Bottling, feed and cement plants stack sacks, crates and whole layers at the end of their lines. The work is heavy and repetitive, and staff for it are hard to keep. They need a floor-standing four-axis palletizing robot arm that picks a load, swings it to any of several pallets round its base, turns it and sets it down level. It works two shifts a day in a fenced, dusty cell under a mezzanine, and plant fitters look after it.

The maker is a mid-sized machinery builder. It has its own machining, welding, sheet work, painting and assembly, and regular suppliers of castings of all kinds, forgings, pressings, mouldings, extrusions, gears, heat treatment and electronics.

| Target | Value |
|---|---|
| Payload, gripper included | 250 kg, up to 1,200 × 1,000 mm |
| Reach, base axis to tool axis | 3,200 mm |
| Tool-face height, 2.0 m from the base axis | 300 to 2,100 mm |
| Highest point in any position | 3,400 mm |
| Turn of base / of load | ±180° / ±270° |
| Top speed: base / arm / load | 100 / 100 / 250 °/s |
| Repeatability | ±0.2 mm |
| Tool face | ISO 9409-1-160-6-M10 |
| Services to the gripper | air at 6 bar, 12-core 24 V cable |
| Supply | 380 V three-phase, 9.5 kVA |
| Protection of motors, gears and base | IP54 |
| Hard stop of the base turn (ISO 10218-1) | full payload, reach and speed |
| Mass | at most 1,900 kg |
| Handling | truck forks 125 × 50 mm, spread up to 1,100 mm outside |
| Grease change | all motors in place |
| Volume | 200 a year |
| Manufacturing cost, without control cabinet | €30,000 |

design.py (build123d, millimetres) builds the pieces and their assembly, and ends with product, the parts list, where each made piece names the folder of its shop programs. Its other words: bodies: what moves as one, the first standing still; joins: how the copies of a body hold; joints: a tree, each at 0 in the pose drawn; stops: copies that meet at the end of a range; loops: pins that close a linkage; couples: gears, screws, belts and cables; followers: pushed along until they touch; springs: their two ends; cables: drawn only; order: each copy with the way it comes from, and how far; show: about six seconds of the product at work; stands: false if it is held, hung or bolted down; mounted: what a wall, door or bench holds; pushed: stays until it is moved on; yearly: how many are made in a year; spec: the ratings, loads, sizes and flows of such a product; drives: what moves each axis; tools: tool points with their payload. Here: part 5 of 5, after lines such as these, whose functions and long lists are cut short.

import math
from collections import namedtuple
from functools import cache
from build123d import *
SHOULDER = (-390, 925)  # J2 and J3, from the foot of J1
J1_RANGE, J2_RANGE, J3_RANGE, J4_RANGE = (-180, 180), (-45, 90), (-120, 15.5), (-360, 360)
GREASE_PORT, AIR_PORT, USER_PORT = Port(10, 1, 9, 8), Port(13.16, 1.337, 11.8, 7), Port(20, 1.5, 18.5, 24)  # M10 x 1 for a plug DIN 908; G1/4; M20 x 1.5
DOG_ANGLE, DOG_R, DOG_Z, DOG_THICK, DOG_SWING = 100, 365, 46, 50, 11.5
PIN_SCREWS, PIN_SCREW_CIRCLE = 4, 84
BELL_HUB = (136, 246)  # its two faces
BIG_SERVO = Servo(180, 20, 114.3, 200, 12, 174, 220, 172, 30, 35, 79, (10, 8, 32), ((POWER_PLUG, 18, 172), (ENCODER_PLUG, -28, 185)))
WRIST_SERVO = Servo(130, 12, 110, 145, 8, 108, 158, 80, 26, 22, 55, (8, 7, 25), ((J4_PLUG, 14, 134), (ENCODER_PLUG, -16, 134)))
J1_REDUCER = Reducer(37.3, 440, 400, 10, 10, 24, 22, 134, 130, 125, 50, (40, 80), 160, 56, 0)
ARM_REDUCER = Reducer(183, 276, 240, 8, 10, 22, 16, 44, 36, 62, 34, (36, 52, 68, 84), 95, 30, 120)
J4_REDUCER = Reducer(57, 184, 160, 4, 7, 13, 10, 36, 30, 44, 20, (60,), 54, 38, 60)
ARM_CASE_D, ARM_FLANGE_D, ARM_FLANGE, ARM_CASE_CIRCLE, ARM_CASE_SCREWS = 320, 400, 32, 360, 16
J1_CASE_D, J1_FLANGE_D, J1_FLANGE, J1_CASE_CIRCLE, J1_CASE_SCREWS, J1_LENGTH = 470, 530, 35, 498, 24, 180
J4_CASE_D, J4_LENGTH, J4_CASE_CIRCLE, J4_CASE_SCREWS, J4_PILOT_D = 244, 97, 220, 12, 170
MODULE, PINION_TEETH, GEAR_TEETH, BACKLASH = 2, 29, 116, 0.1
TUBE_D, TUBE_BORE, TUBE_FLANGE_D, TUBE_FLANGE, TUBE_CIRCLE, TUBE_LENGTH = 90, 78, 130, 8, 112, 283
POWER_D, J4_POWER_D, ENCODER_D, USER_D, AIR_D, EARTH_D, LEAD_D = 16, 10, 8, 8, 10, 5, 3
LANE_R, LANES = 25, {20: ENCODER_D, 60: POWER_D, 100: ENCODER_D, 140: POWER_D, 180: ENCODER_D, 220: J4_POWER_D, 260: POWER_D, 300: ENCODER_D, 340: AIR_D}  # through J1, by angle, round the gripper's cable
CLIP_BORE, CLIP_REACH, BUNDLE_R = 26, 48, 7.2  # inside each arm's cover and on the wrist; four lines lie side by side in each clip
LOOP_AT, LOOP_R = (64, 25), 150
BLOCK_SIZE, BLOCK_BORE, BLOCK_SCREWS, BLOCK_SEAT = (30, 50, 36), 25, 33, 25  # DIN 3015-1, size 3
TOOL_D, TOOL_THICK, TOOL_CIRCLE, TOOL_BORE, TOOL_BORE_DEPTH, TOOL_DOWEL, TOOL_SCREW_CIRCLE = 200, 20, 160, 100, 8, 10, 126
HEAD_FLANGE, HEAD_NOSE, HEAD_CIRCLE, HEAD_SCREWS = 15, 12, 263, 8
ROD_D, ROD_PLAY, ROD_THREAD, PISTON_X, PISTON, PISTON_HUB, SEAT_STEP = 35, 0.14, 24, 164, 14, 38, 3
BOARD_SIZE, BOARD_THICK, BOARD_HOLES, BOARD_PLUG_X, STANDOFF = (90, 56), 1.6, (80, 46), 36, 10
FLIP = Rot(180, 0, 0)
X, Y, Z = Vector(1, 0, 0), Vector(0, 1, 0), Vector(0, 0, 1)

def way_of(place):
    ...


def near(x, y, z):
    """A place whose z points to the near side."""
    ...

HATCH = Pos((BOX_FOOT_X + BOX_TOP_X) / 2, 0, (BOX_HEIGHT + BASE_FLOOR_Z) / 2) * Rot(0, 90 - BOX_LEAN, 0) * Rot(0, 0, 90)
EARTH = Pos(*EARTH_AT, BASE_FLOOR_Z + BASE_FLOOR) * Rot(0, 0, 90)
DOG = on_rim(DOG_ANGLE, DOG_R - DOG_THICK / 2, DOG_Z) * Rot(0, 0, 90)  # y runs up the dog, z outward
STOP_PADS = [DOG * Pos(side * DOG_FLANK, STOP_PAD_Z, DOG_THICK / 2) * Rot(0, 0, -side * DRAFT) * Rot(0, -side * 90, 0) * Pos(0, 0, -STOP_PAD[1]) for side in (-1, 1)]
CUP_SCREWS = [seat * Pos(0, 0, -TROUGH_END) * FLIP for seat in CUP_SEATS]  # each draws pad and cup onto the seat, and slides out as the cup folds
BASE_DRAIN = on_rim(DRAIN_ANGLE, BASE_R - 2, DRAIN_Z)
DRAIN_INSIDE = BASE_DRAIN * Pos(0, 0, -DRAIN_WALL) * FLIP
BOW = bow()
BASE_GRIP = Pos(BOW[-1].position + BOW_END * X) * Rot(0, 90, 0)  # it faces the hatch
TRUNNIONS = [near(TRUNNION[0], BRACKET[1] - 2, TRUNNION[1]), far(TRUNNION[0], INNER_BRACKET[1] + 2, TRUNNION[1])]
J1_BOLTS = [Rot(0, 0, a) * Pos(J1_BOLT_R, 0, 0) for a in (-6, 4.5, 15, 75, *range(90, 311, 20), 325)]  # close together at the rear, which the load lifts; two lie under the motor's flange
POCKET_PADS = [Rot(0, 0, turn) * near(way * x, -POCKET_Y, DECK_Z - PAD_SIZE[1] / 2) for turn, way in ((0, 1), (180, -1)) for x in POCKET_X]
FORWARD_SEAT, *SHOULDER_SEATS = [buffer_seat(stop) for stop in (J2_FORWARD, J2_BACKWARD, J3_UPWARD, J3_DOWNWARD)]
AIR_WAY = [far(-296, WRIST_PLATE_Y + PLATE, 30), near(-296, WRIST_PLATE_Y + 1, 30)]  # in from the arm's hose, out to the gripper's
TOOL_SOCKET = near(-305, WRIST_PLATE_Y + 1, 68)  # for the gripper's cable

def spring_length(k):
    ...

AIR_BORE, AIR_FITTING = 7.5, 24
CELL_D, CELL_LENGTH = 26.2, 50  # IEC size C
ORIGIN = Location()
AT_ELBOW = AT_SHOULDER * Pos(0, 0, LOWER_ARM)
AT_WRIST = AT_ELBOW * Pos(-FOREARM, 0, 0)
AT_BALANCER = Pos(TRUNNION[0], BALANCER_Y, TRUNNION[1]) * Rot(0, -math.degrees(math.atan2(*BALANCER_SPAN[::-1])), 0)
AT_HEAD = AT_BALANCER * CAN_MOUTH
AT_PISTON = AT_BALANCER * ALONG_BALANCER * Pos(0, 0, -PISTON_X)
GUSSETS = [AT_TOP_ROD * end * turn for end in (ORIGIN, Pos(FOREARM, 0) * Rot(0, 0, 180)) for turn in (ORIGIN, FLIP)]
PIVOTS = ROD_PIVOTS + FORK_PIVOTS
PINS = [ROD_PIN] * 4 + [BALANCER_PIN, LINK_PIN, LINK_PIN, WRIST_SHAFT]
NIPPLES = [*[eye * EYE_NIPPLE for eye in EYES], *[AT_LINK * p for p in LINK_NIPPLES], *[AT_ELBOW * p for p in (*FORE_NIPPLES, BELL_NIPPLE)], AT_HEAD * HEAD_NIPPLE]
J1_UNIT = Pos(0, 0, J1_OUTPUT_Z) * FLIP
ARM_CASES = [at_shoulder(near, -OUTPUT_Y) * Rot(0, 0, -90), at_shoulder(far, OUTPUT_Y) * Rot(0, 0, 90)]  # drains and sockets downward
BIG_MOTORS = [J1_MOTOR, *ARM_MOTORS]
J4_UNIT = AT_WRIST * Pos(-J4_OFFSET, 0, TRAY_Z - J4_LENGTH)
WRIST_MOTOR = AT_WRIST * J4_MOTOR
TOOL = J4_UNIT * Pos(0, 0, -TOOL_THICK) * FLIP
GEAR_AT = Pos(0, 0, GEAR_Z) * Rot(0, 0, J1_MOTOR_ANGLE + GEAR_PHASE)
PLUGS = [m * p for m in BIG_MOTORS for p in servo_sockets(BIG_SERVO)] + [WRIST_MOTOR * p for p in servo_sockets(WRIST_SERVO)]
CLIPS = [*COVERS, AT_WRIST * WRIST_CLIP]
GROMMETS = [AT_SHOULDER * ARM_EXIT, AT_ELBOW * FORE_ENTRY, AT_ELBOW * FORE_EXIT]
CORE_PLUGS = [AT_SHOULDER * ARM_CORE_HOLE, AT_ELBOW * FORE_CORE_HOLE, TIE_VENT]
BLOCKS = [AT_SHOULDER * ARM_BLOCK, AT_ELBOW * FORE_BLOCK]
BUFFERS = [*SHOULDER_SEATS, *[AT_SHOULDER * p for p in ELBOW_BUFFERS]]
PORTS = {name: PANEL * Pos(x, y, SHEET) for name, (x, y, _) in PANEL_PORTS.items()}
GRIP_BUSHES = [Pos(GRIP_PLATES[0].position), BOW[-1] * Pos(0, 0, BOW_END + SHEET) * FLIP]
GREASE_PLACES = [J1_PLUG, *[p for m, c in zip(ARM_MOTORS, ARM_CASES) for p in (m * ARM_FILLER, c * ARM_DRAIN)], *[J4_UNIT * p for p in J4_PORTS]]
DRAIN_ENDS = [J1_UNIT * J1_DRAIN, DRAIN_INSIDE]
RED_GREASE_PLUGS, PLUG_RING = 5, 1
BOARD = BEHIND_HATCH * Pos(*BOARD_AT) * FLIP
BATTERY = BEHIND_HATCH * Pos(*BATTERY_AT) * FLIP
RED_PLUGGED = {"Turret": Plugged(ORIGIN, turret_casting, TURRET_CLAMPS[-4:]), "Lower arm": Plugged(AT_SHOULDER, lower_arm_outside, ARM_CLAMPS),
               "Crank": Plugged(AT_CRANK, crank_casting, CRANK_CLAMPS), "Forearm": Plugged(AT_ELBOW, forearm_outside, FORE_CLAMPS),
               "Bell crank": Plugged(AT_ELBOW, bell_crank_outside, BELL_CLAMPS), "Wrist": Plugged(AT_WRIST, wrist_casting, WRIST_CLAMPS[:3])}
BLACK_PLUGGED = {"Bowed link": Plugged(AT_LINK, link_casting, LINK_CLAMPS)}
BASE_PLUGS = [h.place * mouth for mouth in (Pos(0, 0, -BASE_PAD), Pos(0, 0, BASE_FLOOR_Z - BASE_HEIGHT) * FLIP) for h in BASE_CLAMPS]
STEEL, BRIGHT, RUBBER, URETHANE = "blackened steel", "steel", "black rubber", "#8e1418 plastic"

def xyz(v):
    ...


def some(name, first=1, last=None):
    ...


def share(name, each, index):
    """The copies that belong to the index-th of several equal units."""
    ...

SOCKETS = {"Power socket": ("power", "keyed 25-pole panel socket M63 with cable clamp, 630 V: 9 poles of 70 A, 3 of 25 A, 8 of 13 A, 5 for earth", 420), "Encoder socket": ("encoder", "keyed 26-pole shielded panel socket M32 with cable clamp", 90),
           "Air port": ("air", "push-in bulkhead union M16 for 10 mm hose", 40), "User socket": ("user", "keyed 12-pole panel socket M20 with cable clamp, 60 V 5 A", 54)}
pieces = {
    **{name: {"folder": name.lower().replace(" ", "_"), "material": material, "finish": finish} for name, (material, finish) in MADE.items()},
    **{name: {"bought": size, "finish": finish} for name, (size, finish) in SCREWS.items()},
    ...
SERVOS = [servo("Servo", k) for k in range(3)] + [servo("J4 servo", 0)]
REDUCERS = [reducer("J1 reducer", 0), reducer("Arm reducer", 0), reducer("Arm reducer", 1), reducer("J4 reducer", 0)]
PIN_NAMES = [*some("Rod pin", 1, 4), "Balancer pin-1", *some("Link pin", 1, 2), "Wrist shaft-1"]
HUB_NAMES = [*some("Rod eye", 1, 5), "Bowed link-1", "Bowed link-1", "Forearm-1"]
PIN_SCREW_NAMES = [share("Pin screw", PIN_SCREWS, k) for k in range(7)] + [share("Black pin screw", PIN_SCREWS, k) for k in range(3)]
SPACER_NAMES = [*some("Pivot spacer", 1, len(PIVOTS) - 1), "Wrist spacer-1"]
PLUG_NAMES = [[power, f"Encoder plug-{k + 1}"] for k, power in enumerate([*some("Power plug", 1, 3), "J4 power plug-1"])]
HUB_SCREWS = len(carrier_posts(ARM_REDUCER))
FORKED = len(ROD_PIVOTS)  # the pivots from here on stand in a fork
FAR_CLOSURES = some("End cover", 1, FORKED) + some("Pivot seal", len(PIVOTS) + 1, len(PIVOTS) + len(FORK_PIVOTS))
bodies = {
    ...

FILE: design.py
    "J2 rotor": [*SERVOS[1][1], *REDUCERS[1][2], "Input gear screw-1"],
    "crank": ["Crank-1", *REDUCERS[2][1], *share("Hub screw", HUB_SCREWS, 1), "Dowel-3", "Crank bearing inner ring-1", "Outer hub O-ring-2", "Inner hub O-ring-2"],
    "J3 rotor": [*SERVOS[2][1], *REDUCERS[2][2], "Input gear screw-2"],
    "bowed link": ["Bowed link-1", *some("Grease nipple", 6, 7)],
    "forearm": ["Forearm-1", *some("Elbow bearing outer ring", 1, 2), *some("Elbow seal", 1, 2), "Arm cover-2", *some("Cover screw", 19, 22), *some("Grommet", 2, 3), "Harness clip-2", "Harness screw-2",
                *some("Grease nipple", 8, 9), "Core plug-2", "Harness block-2", *share("Block screw", 2, 1)],
    "bell crank": ["Bell crank-1", *some("Elbow bearing outer ring", 3, 4), "Elbow seal-3", "Bell crank cap-1", "Cap O-ring-1", *some("Cap screw", 10, 15), "Grease nipple-10"],
    "rear rod": ["Rear rod-1", *some("Rod eye", 1, 2), *some("Grease nipple", 1, 2)],
    "top rod": ["Top rod-1", *some("Rod eye", 3, 4), *some("Rod gusset", 1, 4), *some("Grease nipple", 3, 4), *some("Clamp half", 1, 2), *some("Clamp screw", 1, 2)],
    "wrist": ["Wrist-1", *SERVOS[3][0], *some("J4 servo screw", 1, 4), "J4 servo O-ring-1", *PLUG_NAMES[3], *REDUCERS[3][0], *some("J4 case screw", 1, J4_CASE_SCREWS), "J4 case O-ring-1",
              *some("Air fitting", 1, 2), *some("Black grease plug", 1, 2), *some("Plug ring", 6, 7), "Tool socket-1", "Harness clip-3", "Clip stud-1"],
    "flange": ["Tool flange-1", *REDUCERS[3][1], *some("Flange screw", 1, 6), "Flange dowel-1"],
    "J4 rotor": [*SERVOS[3][1], *REDUCERS[3][2], "J4 input screw-1"],
    "barrel": ["Balancer barrel-1", "Balancer head-1", *some("Head screw", 1, HEAD_SCREWS), "Guide bush-1", "Rod wiper-1", "Grease nipple-11", "Jack plug-1", *some("Trunnion bush", 1, 2),
               "Outer spring-1", "Middle spring-1", "Inner spring-1"],
    "balancer rod": ["Balancer rod-1", "Rod eye-5", "Spring flange-1", "Guide ring-1", "Rod nut-1", "Grease nipple-5"],
}
joins = [
    *[[eye, rod, "weld"] for eye, rod in zip(some("Rod eye", 1, 5), ["Rear rod-1"] * 2 + ["Top rod-1"] * 2 + ["Balancer rod-1"])],
    *[[gusset, "Top rod-1", "weld"] for gusset in some("Rod gusset", 1, 4)],
    *[[half, "Top rod-1", "clamp"] for half in some("Clamp half", 1, 2)],
    *[[ring_, hub, "press"] for ring_, hub in zip(some("Elbow bearing outer ring", 1, 4), ["Forearm-1"] * 2 + ["Bell crank-1"] * 2)],
    ["Elbow shaft-1", "Lower arm-1", "press"], ["Elbow sleeve-1", "Lower arm-1", "press"],
    *[[seal, hub, "press"] for seal, hub in zip(some("Elbow seal", 1, 3), ["Forearm-1"] * 2 + ["Bell crank-1"])],
    ["Crank bearing outer ring-1", "Lower arm-1", "press"], ["Crank bearing inner ring-1", "Crank-1", "press"], ["Deck seal-1", "Turret-1", "press"],
    ["Guide bush-1", "Balancer head-1", "press"], ["Rod wiper-1", "Balancer head-1", "press"], ["Tube liner-1", "Cable tube-1", "press"],
    *[[f"Harness bush-{k}", f"Harness plate-{k}", "press"] for k in (1, 2)],
    *[[grommet, arm, "press"] for grommet, arm in zip(some("Grommet", 1, 3), ["Lower arm-1"] + ["Forearm-1"] * 2)],
    ["Mouth edging-1", "Lower arm-1", "press"], ["Core plug-1", "Lower arm-1", "press"], ["Core plug-2", "Forearm-1", "press"], ["Core plug-3", "Turret-1", "press"],
    ["Guide ring-1", "Spring flange-1", "snap"],  # it is split, and springs over the land into its groove
    *[[bush, "Balancer barrel-1", "press"] for bush in some("Trunnion bush", 1, 2)],
    *[[post, "Battery hatch-1", "press"] for post in some("Standoff", 1, 6)],
    *[[pin, unit[1][0], "press"] for pin, unit in zip([*some("Dowel", 1, 3), "Flange dowel-1"], REDUCERS)],
    *[[pocket_, plate, "weld"] for pocket_, plate in zip(some("Fork pocket", 1, 4), some("Pocket plate", 1, 4))],
]
for k, pivot in enumerate(PIVOTS):
    in_hub = [*share("Pivot bearing outer ring", 2, k), f"Pivot seal-{k + 1}", FAR_CLOSURES[k]]
    bodies[pivot.hub_body] += in_hub
    joins += [[copy, HUB_NAMES[k], "press"] for copy in in_hub]
    bodies[pivot.pin_body] += [PIN_NAMES[k], *PIN_SCREW_NAMES[k], f"Pivot nut-{k + 1}", *share("Pivot bearing inner ring", 2, k), SPACER_NAMES[k]]
    if k >= FORKED:
        bodies[pivot.pin_body] += [f"Pivot sleeve-{k - FORKED + 1}", f"Nut cap-{k - FORKED + 1}", *share("Nut cap screw", PIN_SCREWS, k - FORKED)]
FLUSH_PLUGS = {}
for colour, plugged in (("Red", RED_PLUGGED), ("Black", BLACK_PLUGGED)):
    used = 0
    for name, p in plugged.items():
        FLUSH_PLUGS[name] = some(f"{colour} flush plug", used + 1, used + 2 * len(p.holes))
        used += 2 * len(p.holes)
FLUSH_PLUGS["Base"] = some("Black flush plug", used + 1, used + len(BASE_PLUGS))
for name, copies in FLUSH_PLUGS.items():
    bodies[name.lower()] += copies
    joins += [[copy, f"{name}-1", "press"] for copy in copies]


def hinge(name, on, moves, place, axis, **more):
    return {"name": name, "type": "hinge", "on": on, "moves": moves, "at": xyz(place), "axis": xyz(axis), **more}


def middle(pivot):
    return pivot.place * Pos(0, 0, -pivot.hub - pivot.width / 2)


STROKE = 320  # of the balancer, with J2's forward buffer spent
# The ranges are the controller's; buffers stand past both limits of J1, J2 and J3, and of the angle between the arms.
joints = [
    hinge("J1", "base", "turret", J1_UNIT, Z, range=list(J1_RANGE)),
    hinge("J2", "turret", "lower arm", ARM_CASES[0], -Y, range=list(J2_RANGE), after={"J3": -13.75}),
    hinge("J3", "turret", "crank", ARM_CASES[1], Y, range=list(J3_RANGE), after={"J2": 61}),
    hinge("elbow", "lower arm", "forearm", AT_ELBOW, Y),
    hinge("crank pin", "crank", "bowed link", middle(PIVOTS[5]), Y),
    hinge("bell crank", "lower arm", "bell crank", AT_ELBOW * Pos(0, sum(BELL_HUB) / 2, 0), Y),
    hinge("horn pin", "turret", "rear rod", middle(PIVOTS[0]), Y),
    hinge("wrist", "forearm", "wrist", AT_WRIST, Y),
    hinge("top rod pin", "bell crank", "top rod", middle(PIVOTS[2]), Y),
    hinge("J4", "wrist", "flange", J4_UNIT, Z, range=list(J4_RANGE)),
    hinge("trunnions", "turret", "barrel", AT_BALANCER, Y),
    {"name": "balancer", "type": "slide", "on": "barrel", "moves": "balancer rod", "at": xyz(AT_HEAD), "axis": xyz(way_of(AT_HEAD)), "range": [-2, STROKE]},
    hinge("stop dog", "base", "stop dog", DOG * Pos(0, 0, DOG_THICK / 2), way_of(DOG), range=[-DOG_SWING, DOG_SWING], holds_by="load"),
    hinge("centre gear", "turret", "centre gear", GEAR_AT, Z),
    *[hinge(f"J{k + 1} rotor", on, f"J{k + 1} rotor", motor, axis) for k, (on, motor, axis) in enumerate(zip(["turret"] * 3 + ["wrist"], [*BIG_MOTORS, WRIST_MOTOR], (Z, -Y, Y, Z)))],
]
loops = [{"between": [PIVOTS[k].hub_body, PIVOTS[k].pin_body], "at": xyz(middle(PIVOTS[k])), "axis": xyz(Y)} for k in (6, 1, 3, 4)]
couples = [
    {"follows": "centre gear", "drive": "J1", "ratio": J1_REDUCER.ratio - 1, "between": ["J1 reducer input-1", "J1 reducer crankshaft-1"], "unit": True},  # gear and motor ride on the carrier
    {"follows": "J1 rotor", "drive": "centre gear", "ratio": -GEAR_TEETH / PINION_TEETH, "between": ["Pinion-1", "Centre gear-1"]},
    *[{"follows": f"J{k + 1} rotor", "drive": f"J{k + 1}", "ratio": unit.ratio, "between": [REDUCERS[k][2][0], REDUCERS[k][1][1]], "unit": True}
      for k, unit in ((1, ARM_REDUCER), (2, ARM_REDUCER), (3, J4_REDUCER))],
]
# Torque at the joint is the motor's, times the ratio, at 85 % efficiency; the drives hold it to the reducer's rating on J1 to J3. Speed is the top speed, which a move keeps for a moment.
# With 250 kg, J2 bears at most 8600 N m, of which the balancer takes 2100, and J3 4400.
drives = [{"joint": f"J{k + 1}", "by": [SERVOS[k][0][1], SERVOS[k][1][0]], "rated": rated, "peak": peak, "speed": speed, "brake": True}
          for k, (rated, peak, speed) in enumerate([(4900, 11000, 120), (7000, 14000, 113), (7000, 14000, 113), (550, 1390, 315)])]


# ---- Order of assembly

def put(copies, way=None, travel=0):
    return {"put": [copies] if isinstance(copies, str) else list(copies), **({"from": xyz(way), "travel": travel} if way else {})}


def group(name, steps, way, travel):
    return [{"group": name, "steps": steps}, put(f"@{name}", way, travel)]


def plugs_of(name):
    half = len(FLUSH_PLUGS[name]) // 2
    return [put(FLUSH_PLUGS[name][:half], -Y, 10), put(FLUSH_PLUGS[name][half:], Y, 10)]


def grease_plug(k):
    name = f"Grease plug-{k + 1}" if k < RED_GREASE_PLUGS else f"Black grease plug-{k + 1 - RED_GREASE_PLUGS}"
    return [put(f"Plug ring-{k + 1}", way_of(GREASE_PLACES[k]), 5), put(name, way_of(GREASE_PLACES[k]), 15)]


def each(name, places, first, last, travel):
    """These copies, each from the way that its place faces."""
    return [put(f"{name}-{k}", way_of(places[k - 1]), travel) for k in range(first, last + 1)]


def nipples(first, last):
    return each("Grease nipple", NIPPLES, first, last, 8)


def bearing(kind, k, way):
    return put([f"{kind} bearing outer ring-{k}", f"{kind} bearing inner ring-{k}"], way, 60)


def load_hub(k):
    way = way_of(PIVOTS[k].place)
    return [bearing("Pivot", 2 * k + 1, way), put(SPACER_NAMES[k], -way, PIVOTS[k].width), bearing("Pivot", 2 * k + 2, -way), put(f"Pivot seal-{k + 1}", way, 15), *([put(FAR_CLOSURES[k], -way, 15)] if k >= FORKED else [])]


def pin_up(k):
    way, fork = way_of(PIVOTS[k].place), k - FORKED
    steps, nut = [put(PIN_NAMES[k], way, PINS[k].nut + 15), put(PIN_SCREW_NAMES[k], way, 25)], put(f"Pivot nut-{k + 1}", -way, 20)
    if fork < 0:
        return [*steps, nut, put(FAR_CLOSURES[k], -way, 15)]
    return [*steps, put(f"Pivot sleeve-{fork + 1}", -way, 70), nut, put(f"Nut cap-{fork + 1}", -way, 30), put(share("Nut cap screw", PIN_SCREWS, fork), -way, 40)]


def fit_motor(k, way, on_shaft, ring_, screws):
    aside = [*[55 * m.x_axis.direction for m in BIG_MOTORS], 90 * X][k]
    motor = [put(SERVOS[k][0] + SERVOS[k][1]), *on_shaft, put(ring_, -way, 90)]
    return [*group(f"J{k + 1} motor", motor, way, 140), put(screws, way, 40), {"put": PLUG_NAMES[k], "path": [xyz(-14 * way), xyz(aside), xyz(300 * way)]}]


def fit_shoulder(k, way):
    unit = [put(REDUCERS[k + 1][0] + REDUCERS[k + 1][1]), put(f"Arm case O-ring-{k + 1}", -way, 190), put([f"Outer hub O-ring-{k + 1}", f"Inner hub O-ring-{k + 1}"], -way, 12),
            put(f"Dowel-{k + 2}", -way, 25)]
    return [*group(f"J{k + 2} reducer", unit, way, 200), put(share("Arm case screw", ARM_CASE_SCREWS, k), way, 50), put(share("Hub screw", HUB_SCREWS, k), way, 140),
            put(f"Motor plate O-ring-{k + 1}", way, 30), put(f"Motor plate-{k + 1}", way, 30), put(share("Motor plate screw", 8, k), way, 45), *grease_plug(2 * k + 1), *grease_plug(2 * k + 2),
            *fit_motor(k + 1, way, [put(REDUCERS[k + 1][2], -way, 45), put(f"Input gear screw-{k + 1}", -way, 60)], f"Servo O-ring-{k + 2}", share("Servo screw", 4, k + 1))]


def rod_steps(tube_, k, way, welded=()):
    return [put(tube_), put(HUB_NAMES[k], way, 40), put(HUB_NAMES[k + 1], -way, 40), *welded, *load_hub(k), *load_hub(k + 1), *nipples(k + 1, k + 2)]


FRONT = way_of(AT_HEAD)
order = [
    put("Base-1"), put("Floor cover-1", -Z, 20), put(some("Cover screw", 1, 6), -Z, 20), put(FLUSH_PLUGS["Base"][:4], Z, 10), put(FLUSH_PLUGS["Base"][4:], -Z, 10),
    *[step for k in (1, 2) for step in (put(f"Crush cup-{k}", Z, 100), put(f"Stop pad-{k}", way_of(STOP_PADS[k - 1]), 20), *each("Cup screw", CUP_SCREWS, k, k, 145))],
    put("Stop dog-1", Z, 270), put(some("Dog washer", 1, 2), -Z, 70), put("Dog screw-1", way_of(DOG), 135),
    put("Drain fitting-2", way_of(DRAIN_INSIDE), 12), put("Drain plug-1", way_of(BASE_DRAIN), 12),
    {"group": "harness grip", "steps": [put("Harness plate-2"), put("Harness bush-2", -X, 15)]},
    *[{"put": copies, "path": [xyz(40 * X), xyz(32 * Z - BASE_GRIP.position.Y * Y), xyz(240 * X)]} for copies in (["@harness grip"], some("Harness screw", 5, 6))],
    *[{"put": [copy], "path": [xyz(80 * Z), xyz(150 * X)]} for copy in ("Earth terminal-1", "Earth screw-1")],
    *group("J1 reducer", [put(REDUCERS[0][0] + REDUCERS[0][1] + REDUCERS[0][2]), put("J1 case O-ring-1", -Z, 130), put("Cable tube O-ring-1", -Z, 10), put("Cable tube-1", -Z, TUBE_LENGTH + 10),
                          put(some("Tube screw", 1, 4), -Z, 25), put("Drain fitting-1", -Z, 12), put("J1 carrier O-ring-1", Z, 110), put("Centre gear-1", Z, 100), put(some("Gear screw", 1, 8), Z, 45), put("Dowel-1", Z, 25)], Z, 150),
    put(some("J1 case screw", 1, J1_CASE_SCREWS), Z, 60),
    put("Turret-1", Z, 180), put(some("Turret screw", 1, len(J1_BOLTS)), Z, 115), put("Deck seal-1", Z, 40), put("Tube liner-1", Z, TUBE_LENGTH + 20), *grease_plug(0), *plugs_of("Turret"),
    *each("Core plug", CORE_PLUGS, 3, 3, 15),
    put("Harness tower-1", Z, 30), put(some("Harness post", 1, 2), Z, 15), put("Harness plate-1", Z, 15), put(some("Harness screw", 3, 4), Z, 15), put("Harness bush-1", Z, 15),
    *fit_motor(0, Z, [put("Pinion-1", -Z, 40), put("End washer-1", -Z, 10), put("Pinion screw-1", -Z, 35)], "Servo O-ring-1", share("Servo screw", 4, 0)),
    *each("Buffer", BUFFERS, 1, 3, 22), put("Large buffer-1", way_of(FORWARD_SEAT), 22),
    *[step for k, way in enumerate(map(way_of, POCKET_PADS))
      for step in (*group(f"pocket {k + 1}", [put(f"Pocket plate-{k + 1}"), put(f"Fork pocket-{k + 1}", way, 20)], way, 20), put(share("Pocket screw", 2, k), way, 180))],

    *group("arm", [
        put("Lower arm-1"), *plugs_of("Lower arm"), put(["Crank bearing outer ring-1", "Crank bearing inner ring-1"], Y, 55), *each("Buffer", BUFFERS, 4, 7, 22), *each("Grommet", GROMMETS, 1, 1, 20),
        put("Mouth edging-1", -Z, 40), *each("Core plug", CORE_PLUGS, 1, 1, 15), put("Harness block-1", Y, 20), put(share("Block screw", 2, 0), Y, 40),
        *group("balancer", [
            put("Balancer head-1"), put("Guide bush-1", -FRONT, 35), put("Rod wiper-1", FRONT, 12), *nipples(11, 11),
            *group("balancer rod", [put("Balancer rod-1"), put("Rod eye-5", FRONT, 30), *load_hub(4), *nipples(5, 5)], FRONT, 520),
            *[put(f"{name} spring-1", -FRONT, 480) for name in ("Inner", "Middle", "Outer")], put("Spring flange-1", -FRONT, 60), put("Rod nut-1", -FRONT, 40), put("Guide ring-1", -FRONT, 60),
            put("Balancer barrel-1", -FRONT, 480), put(some("Head screw", 1, HEAD_SCREWS), FRONT, 35), put("Trunnion bush-1", -Y, 20), put("Trunnion bush-2", Y, 20), put("Jack plug-1", -FRONT, 15)], -Y, 40),
        *pin_up(4),
        *group("crank", [put("Crank-1"), *plugs_of("Crank"), *group("bowed link", [put("Bowed link-1"), *plugs_of("Bowed link"), *load_hub(5), *load_hub(6), *nipples(6, 7)], X, 140), *pin_up(5)], Y, 330)], Z, 600),
    *[step for k, place in enumerate(TRUNNIONS) for step in (put(f"Trunnion-{k + 1}", way_of(place), 55), put(PIN_SCREW_NAMES[8 + k], way_of(place), 25))],
    *fit_shoulder(0, -Y), *fit_shoulder(1, Y),
    *group("forearm", [put("Forearm-1"), *plugs_of("Forearm"), bearing("Elbow", 1, -Y), put("Elbow spacer-1", Y, 140), bearing("Elbow", 2, Y), put("Elbow seal-1", -Y, 20), put("Elbow seal-2", Y, 20),
                       *load_hub(7), *each("Grommet", GROMMETS, 2, 3, 20), *each("Core plug", CORE_PLUGS, 2, 2, 15),
                       put("Harness block-2", Y, 20), put(share("Block screw", 2, 1), Y, 40), *nipples(8, 9)], Z, 250),
    put("Elbow shaft-1", -Y, 380), put("Elbow cap-1", -Y, 10), put(some("Cap screw", 1, 9), -Y, 25), put("Elbow sleeve-1", Y, 170),
    *group("bell crank", [put("Bell crank-1"), *plugs_of("Bell crank"), bearing("Elbow", 3, -Y), put("Bell crank spacer-1", Y, 80), bearing("Elbow", 4, Y), put("Elbow seal-3", -Y, 20), *nipples(10, 10)], Y, 120),
    put("Elbow nut-1", Y, 30), *group("bell crank cap", [put("Bell crank cap-1"), put("Cap O-ring-1", -Y, 12)], Y, 20), put(some("Cap screw", 10, 15), Y, 25),
    *pin_up(6),
    *group("wrist", [
        put("Wrist-1"), *plugs_of("Wrist"), *group("J4 reducer", [put(REDUCERS[3][0] + REDUCERS[3][1]), put("J4 case O-ring-1", Z, 12), *grease_plug(5), *grease_plug(6)], -Z, 20),
        put(some("J4 case screw", 1, J4_CASE_SCREWS), -Z, 110), put("Flange dowel-1", -Z, 15), put("Tool flange-1", -Z, 15), put(some("Flange screw", 1, 6), -Z, 35),
        put("Air fitting-1", Y, 15), put("Air fitting-2", -Y, 15), put("Tool socket-1", -Y, 30), put("Clip stud-1", Y, 15), put("Harness clip-3", Y, 15),
        *fit_motor(3, Z, [put(REDUCERS[3][2], -Z, 45), put("J4 input screw-1", -Z, 25)], "J4 servo O-ring-1", some("J4 servo screw", 1, 4))], -X, 200),
    *pin_up(7),
    *group("rear rod", rod_steps("Rear rod-1", 0, -Z), X, 150), *pin_up(0), *pin_up(1),
    *group("top rod", [*rod_steps("Top rod-1", 2, X, [put(f"Rod gusset-{k + 1}", p.y_axis.direction, 20) for k, p in enumerate(GUSSETS)]),
                       put("Clamp half-1", Y, 30), put("Clamp half-2", -Y, 30), put("Clamp screw-1", Y, 50), put("Clamp screw-2", -Y, 50)], Z, 150), *pin_up(2), *pin_up(3),
    *[step for k in (1, 2) for step in group(f"arm cover {k}", [put(f"Arm cover-{k}"), put(f"Harness clip-{k}", -Y, 10), put(f"Harness screw-{k}", Y, 15)], Y, 80)], put(some("Cover screw", 15, 22), Y, 18),
    *group("connector plate", [put("Connector plate-1"), put([f"{name}-1" for name in SOCKETS], Y, 30), put([f"{name} nut-1" for name in SOCKETS], -Y, 30)], Y, 40), put(some("Cover screw", 7, 10), Y, 18),
    *group("battery hatch", [put("Battery hatch-1"), put(some("Standoff", 1, 6), way_of(HATCH), 15), put(["Encoder board-1", "Battery pack-1"], -way_of(HATCH), 15),
                             put(some("Board screw", 1, 6), -way_of(HATCH), 12)], way_of(HATCH), 50), put(some("Cover screw", 11, 14), way_of(HATCH), 18),
]


# ---- Harness

def via(body, place, heading):
    return [body, xyz(place if isinstance(place, Location) else Vector(place)), xyz(Vector(heading).normalized())]


def into(body, place):
    """A cable's end in the plug or union whose mouth is at this place."""
    return via(body, place, -way_of(place))


def up_the_tube(port, offset, lane=None):
    """From the back of a socket through the base's grip, round the bow, and up through J1 in one of nine lanes or in their middle."""
    aside = ORIGIN if lane is None else Rot(0, 0, lane) * Pos(LANE_R, 0)
    in_base = [GRIP_BUSHES[1] * Pos(0, 0, -6), *[place * FLIP for place in BOW[::-1]]]
    return [via("base", PORTS[port] * Pos(*offset, -24), -Y), *[via("base", place * aside, way_of(place)) for place in in_base],
            *[via("turret", GRIP_BUSHES[0] * aside * Pos(0, 0, rise), Z) for rise in (-6, 12)]]


def plug_end(motor, k):
    """The back of a motor's power plug (0) or encoder plug (1)."""
    return PLUGS[2 * motor + k] * Pos(0, 0, (WRIST_SERVO if motor == 3 else BIG_SERVO).sockets[k][0].length)


def to_j1(k):
    plug = plug_end(0, k)
    x, y, z = plug.position
    return [via("turret", (-45, 55 - 10 * k, 615 + 22 * k), (-1, 0.6, 0)), via("turret", (-115 - 8 * k, 125, 535 + 30 * k), (0, 0.6, -1)), via("turret", (x - 62, y + 8 * k, z - 62), X), into("turret", plug)]


def to_shoulder(side, k):
    """Over the deck, through the tie's windows and round the front edge of a cheek."""
    plug, step = plug_end((3 + side) // 2, k), 20 * k
    return [via("turret", (-105, side * (55 + step), 596), (-1, 0.4 * side, -0.7)), via("turret", (-215, side * (85 + step), 535 - step), -X), via("turret", (-365, side * (90 + step), 530 - step), -X),
            via("turret", (-485 - step, side * 310, 625 - step), (0, side, 0.3)), via("turret", Pos(plug.position) * Pos(0, -side * 64, -64), Z), into("turret", plug)]


def in_bundle(lane, body, place, heading):
    """One of the four lines to the wrist, round the bundle's middle; its heading lies across y."""
    middle, heading = place.position if isinstance(place, Location) else Vector(place), Vector(heading).normalized()
    across = heading.cross(Y).normalized() * math.cos(math.radians(lane)) + Y * math.sin(math.radians(lane))
    return via(body, middle + BUNDLE_R * across, heading)


def through_block(lane, body, block):
    return [in_bundle(lane, body, block * Pos(end * BLOCK_SIZE[0] / 2, 0, BLOCK_SIZE[2] / 2), block.x_axis.direction) for end in (-1, 1)]


def through_grommet(lane, body, grommet, heading, way):
    """Out of an arm's far wall (way 1) or into it (-1), at a slant to the heading that the bundle has on both sides."""
    slant = (heading + 4 * way * Y).normalized()
    across = heading.cross(Y) * math.cos(math.radians(lane)) + heading.cross(Y).cross(slant) * math.sin(math.radians(lane))
    return via(body, (grommet * Pos(0, 0, -5)).position + BUNDLE_R * across, slant)


def round_the_elbow(lane):
    """The loop's middle drifts from the one block's plane over to the other's."""
    y0, y1 = [block.position.Y + BLOCK_SIZE[2] / 2 for block in BLOCKS]
    places = [(body, AT_ELBOW * near(LOOP_AT[0], y, LOOP_AT[1]) * Rot(0, 0, angle) * Pos(LOOP_R, 0)) for body, angle, y in (("lower arm", -25, y0), ("forearm", 85, (y0 + y1) / 2))]
    return [*through_block(lane, "lower arm", BLOCKS[0]), *[in_bundle(lane, body, p, p.y_axis.direction) for body, p in places], *through_block(lane, "forearm", BLOCKS[1])]


def to_wrist(lane):
    """Over the tie, in a bow through the shoulder, up the lower arm, in a loop round the elbow, through the forearm, and in a bow round the end of the wrist's shaft."""
    (sx, sz), exit_ = SHOULDER, GROMMETS[2]
    clips = [(clip * Pos(0, 0, -CLIP_REACH), -clip.x_axis.direction) for clip in CLIPS]
    return [in_bundle(lane, "turret", (-110, -42, 665), (-1, 0, 0.2)), in_bundle(lane, "turret", (-300, -42, 675), (-1, 0, 0)),
            in_bundle(lane, "lower arm", (sx, -42, sz - 155), Z), in_bundle(lane, "lower arm", (sx + 95, -42, sz + 20), Z), in_bundle(lane, "lower arm", (sx - 80, 0, sz + 290), Z),
            in_bundle(lane, "lower arm", *clips[0]), in_bundle(lane, "lower arm", GROMMETS[0] * Pos(0, 100, -80), Z), through_grommet(lane, "lower arm", GROMMETS[0], Z, 1),
            in_bundle(lane, "lower arm", GROMMETS[0] * Pos(0, -65, 35), Z), *round_the_elbow(lane), in_bundle(lane, "forearm", GROMMETS[1] * Pos(60, -10, 32), (-1, 0, -0.2)),
            through_grommet(lane, "forearm", GROMMETS[1], -X, -1), in_bundle(lane, "forearm", *clips[1]),
            in_bundle(lane, "forearm", AT_ELBOW * Pos(-800, 0, 45), (-1, 0, -0.2)), through_grommet(lane, "forearm", exit_, -X, 1),
            in_bundle(lane, "forearm", exit_ * Pos(-90, 0, 110), (-1, 0.6, 0)), in_bundle(lane, "forearm", AT_WRIST * Pos(70, 245, -10), -X), in_bundle(lane, "wrist", *clips[2])]


def to_j4(k):
    """Round the front of the clip, and in over the sill of the side plate's window."""
    end = Pos(plug_end(3, k).position)
    return [via("wrist", AT_WRIST * Pos(-162 - 6 * k, 172 + 10 * k, 1 + 4 * k), (0, -0.1, 1)), via("wrist", AT_WRIST * Pos(-142 + 10 * k, 131, 33 + 6 * k), (0.5, -1, -0.3)),
            via("wrist", end * Pos(87 - 5 * k, 16, -20), (-0.7, -0.7, -0.65)), via("wrist", end * Pos(38, 0, -38), -X), into("wrist", plug_end(3, k))]


def to_side_plate(place):
    """Into a fitting in the wrist's side plate, from outside."""
    return [via("wrist", Pos(place.position) * Pos(45, 55, -30), (-1, 0, 0.8)), into("wrist", place)]


def cable(d, through, finish=RUBBER):
    return {"d": d, "finish": finish, "through": through}


BOARD_PLUGS = {"battery": BOARD * Pos(BOARD_PLUG_X, 0, BOARD_THICK + 6), "encoders": BOARD * Pos(-BOARD_PLUG_X, 0, BOARD_THICK + 6)}
# The robot works in a fenced cell. The controller's cabinet holds the fuses, the drives, the 24 V supply and the two-channel stop circuit that cuts torque and drops the brakes. Its rails:
#   380 V three-phase from drives 1 to 3, 25 A rated and held to 50 A peak each: 70 A poles of the power socket, 4 x 6 + 2 x 1 mm2 cable, 70 A power plug of the J1, J2 or J3 servo.
#   380 V three-phase from drive 4, 8.4 A rated and 20 A peak: 25 A poles of the power socket, 4 x 1.5 + 2 x 0.75 mm2 cable, 30 A power plug of the J4 servo.
#   24 V from each drive's brake output, 1 A: the pair in that motor's power cable, to its spring-applied brake.
#   Earth: the fourth core of each power cable, to its motor's frame and the casting that this is screwed to; and a 6 mm2 wire from the power socket to a masked spot on the base.
#   5 V from each drive, 0.2 A: encoder socket, shielded cable of four pairs (supply, data, thermistor, battery), encoder plug of that servo.
#   3.6 V from the battery pack, 0.2 mA: encoder board (fuse, one Schottky diode for each axis), lead to the encoder socket, battery pair of each encoder cable.
#     Each encoder sees the cell less 0.2 V, 3.4 V when new; it warns the controller at 3.1 V and keeps its count down to 2.5 V.
#   24 V from the controller's inputs and outputs, 2 A: user socket, 12 x 0.5 mm2 cable (supply, four valve outputs, six sensor inputs), tool socket on the wrist, to the gripper's valves and switches.
# Air at 0.6 MPa runs from the air port through the hose and the wrist's side plate to the fitting that takes the hose of the gripper's valves.
# A second hose leads J1's old grease from the reducer to the drain plug.
cables = [
    cable(POWER_D, up_the_tube("power", (9, 9), 60) + to_j1(0)), cable(ENCODER_D, up_the_tube("encoder", (-6, 6), 20) + to_j1(1)),
    cable(POWER_D, up_the_tube("power", (-9, -9), 260) + to_shoulder(-1, 0)), cable(ENCODER_D, up_the_tube("encoder", (6, 6), 300) + to_shoulder(-1, 1)),
    cable(POWER_D, up_the_tube("power", (9, -9), 140) + to_shoulder(1, 0)), cable(ENCODER_D, up_the_tube("encoder", (6, -6), 100) + to_shoulder(1, 1)),
    cable(J4_POWER_D, up_the_tube("power", (-9, 9), 220) + to_wrist(270) + to_j4(0)), cable(ENCODER_D, up_the_tube("encoder", (-6, -6), 180) + to_wrist(0) + to_j4(1)),
    cable(AIR_D, up_the_tube("air", (0, 0), 340) + to_wrist(90) + to_side_plate(AT_WRIST * AIR_WAY[0] * Pos(0, 0, AIR_FITTING)), "black plastic"),
    cable(USER_D, up_the_tube("user", (0, 0)) + to_wrist(180) + to_side_plate(AT_WRIST * TOOL_SOCKET * Pos(0, 0, -USER_PORT.length) * FLIP)),
    cable(EARTH_D, [via("base", PORTS["power"] * Pos(22, 0, -24), -Y), via("base", EARTH * Pos(60, 0, 10), -Y), via("base", EARTH * Pos(18.4, 0, 2.85), -Y)], "green plastic"),
    cable(AIR_D, [via("base", DRAIN_ENDS[0] * Pos(0, 0, AIR_FITTING), -Z), into("base", DRAIN_ENDS[1] * Pos(0, 0, AIR_FITTING))], "black plastic"),
    cable(LEAD_D, [via("base", BATTERY * Pos(0, CELL_LENGTH / 2 + 2, CELL_D - 4), way_of(BATTERY)), into("base", BOARD_PLUGS["battery"])]),
    cable(LEAD_D, [via("base", BOARD_PLUGS["encoders"], way_of(BOARD)), into("base", PORTS["encoder"] * Pos(0, 0, -24) * FLIP)]),
]

product = {
    "name": "Four-axis palletizing robot, 250 kg at 3200 mm",
    "yearly": 200,
    "pieces": pieces,
    "bodies": bodies,
    "joins": joins,
    "joints": joints,
    "loops": loops,
    "couples": couples,
    "followers": [{"joint": "stop dog", "between": ["Stop dog-1", "Turret-1"], "pushed": True}],
    "stops": [{"joint": "stop dog", "at": way * DOG_SWING, "between": ["Stop dog-1", name]} for way, name in ((1, "Stop pad-1"), (-1, "Stop pad-2"))],
    "drives": drives,
    "tools": [{"on": "Tool flange-1", "at": xyz(TOOL), "payload_kg": 250}],
    "springs": [{"copy": f"{name} spring-1", "from": ["balancer rod", xyz(AT_PISTON * Pos(0, 0, k * SEAT_STEP))], "to": ["barrel", xyz(AT_PISTON * Pos(0, 0, k * SEAT_STEP + spring_length(k)))]}
                for k, name in enumerate(("Outer", "Middle", "Inner"))],
    "cables": cables,
    "order": order,
    "show": [{"move": {"J2": 45, "J3": -55}, "seconds": 1.2}, {"move": {"J2": 10, "J3": -10}, "seconds": 1},
             {"move": {"J1": -150, "J4": 180}, "seconds": 1.6}, {"move": {"J2": 55, "J3": -20}, "seconds": 1},
             {"move": {"J2": -25, "J3": 10}, "seconds": 1.2}, {"move": {"J1": 40, "J2": 0, "J3": 0, "J4": -200}, "seconds": 1.8}, {"move": {"J1": 0, "J4": 0}, "seconds": 0.8}],
    "stands": False,
    "mounted": ["Base-1"],
    "spec": {"grams": 1670000, "volts": 380, "watts": 9500, "ip": 54, "mates": [["Tool flange-1", f"PCD {TOOL_CIRCLE}"]],
             # the air's passage through the wrist's side plate, from the end of the robot's hose to the start of the gripper's
             "flows": [{"of": "air", "bar": 6, "in": xyz(AT_WRIST * AIR_WAY[0]), "out": xyz(AT_WRIST * AIR_WAY[1]), "bore": AIR_BORE}],
             "loads": [{"on": "Tool flange-1", "newtons": 2450, "way": xyz(-Z), "at": xyz(TOOL)}]},
}
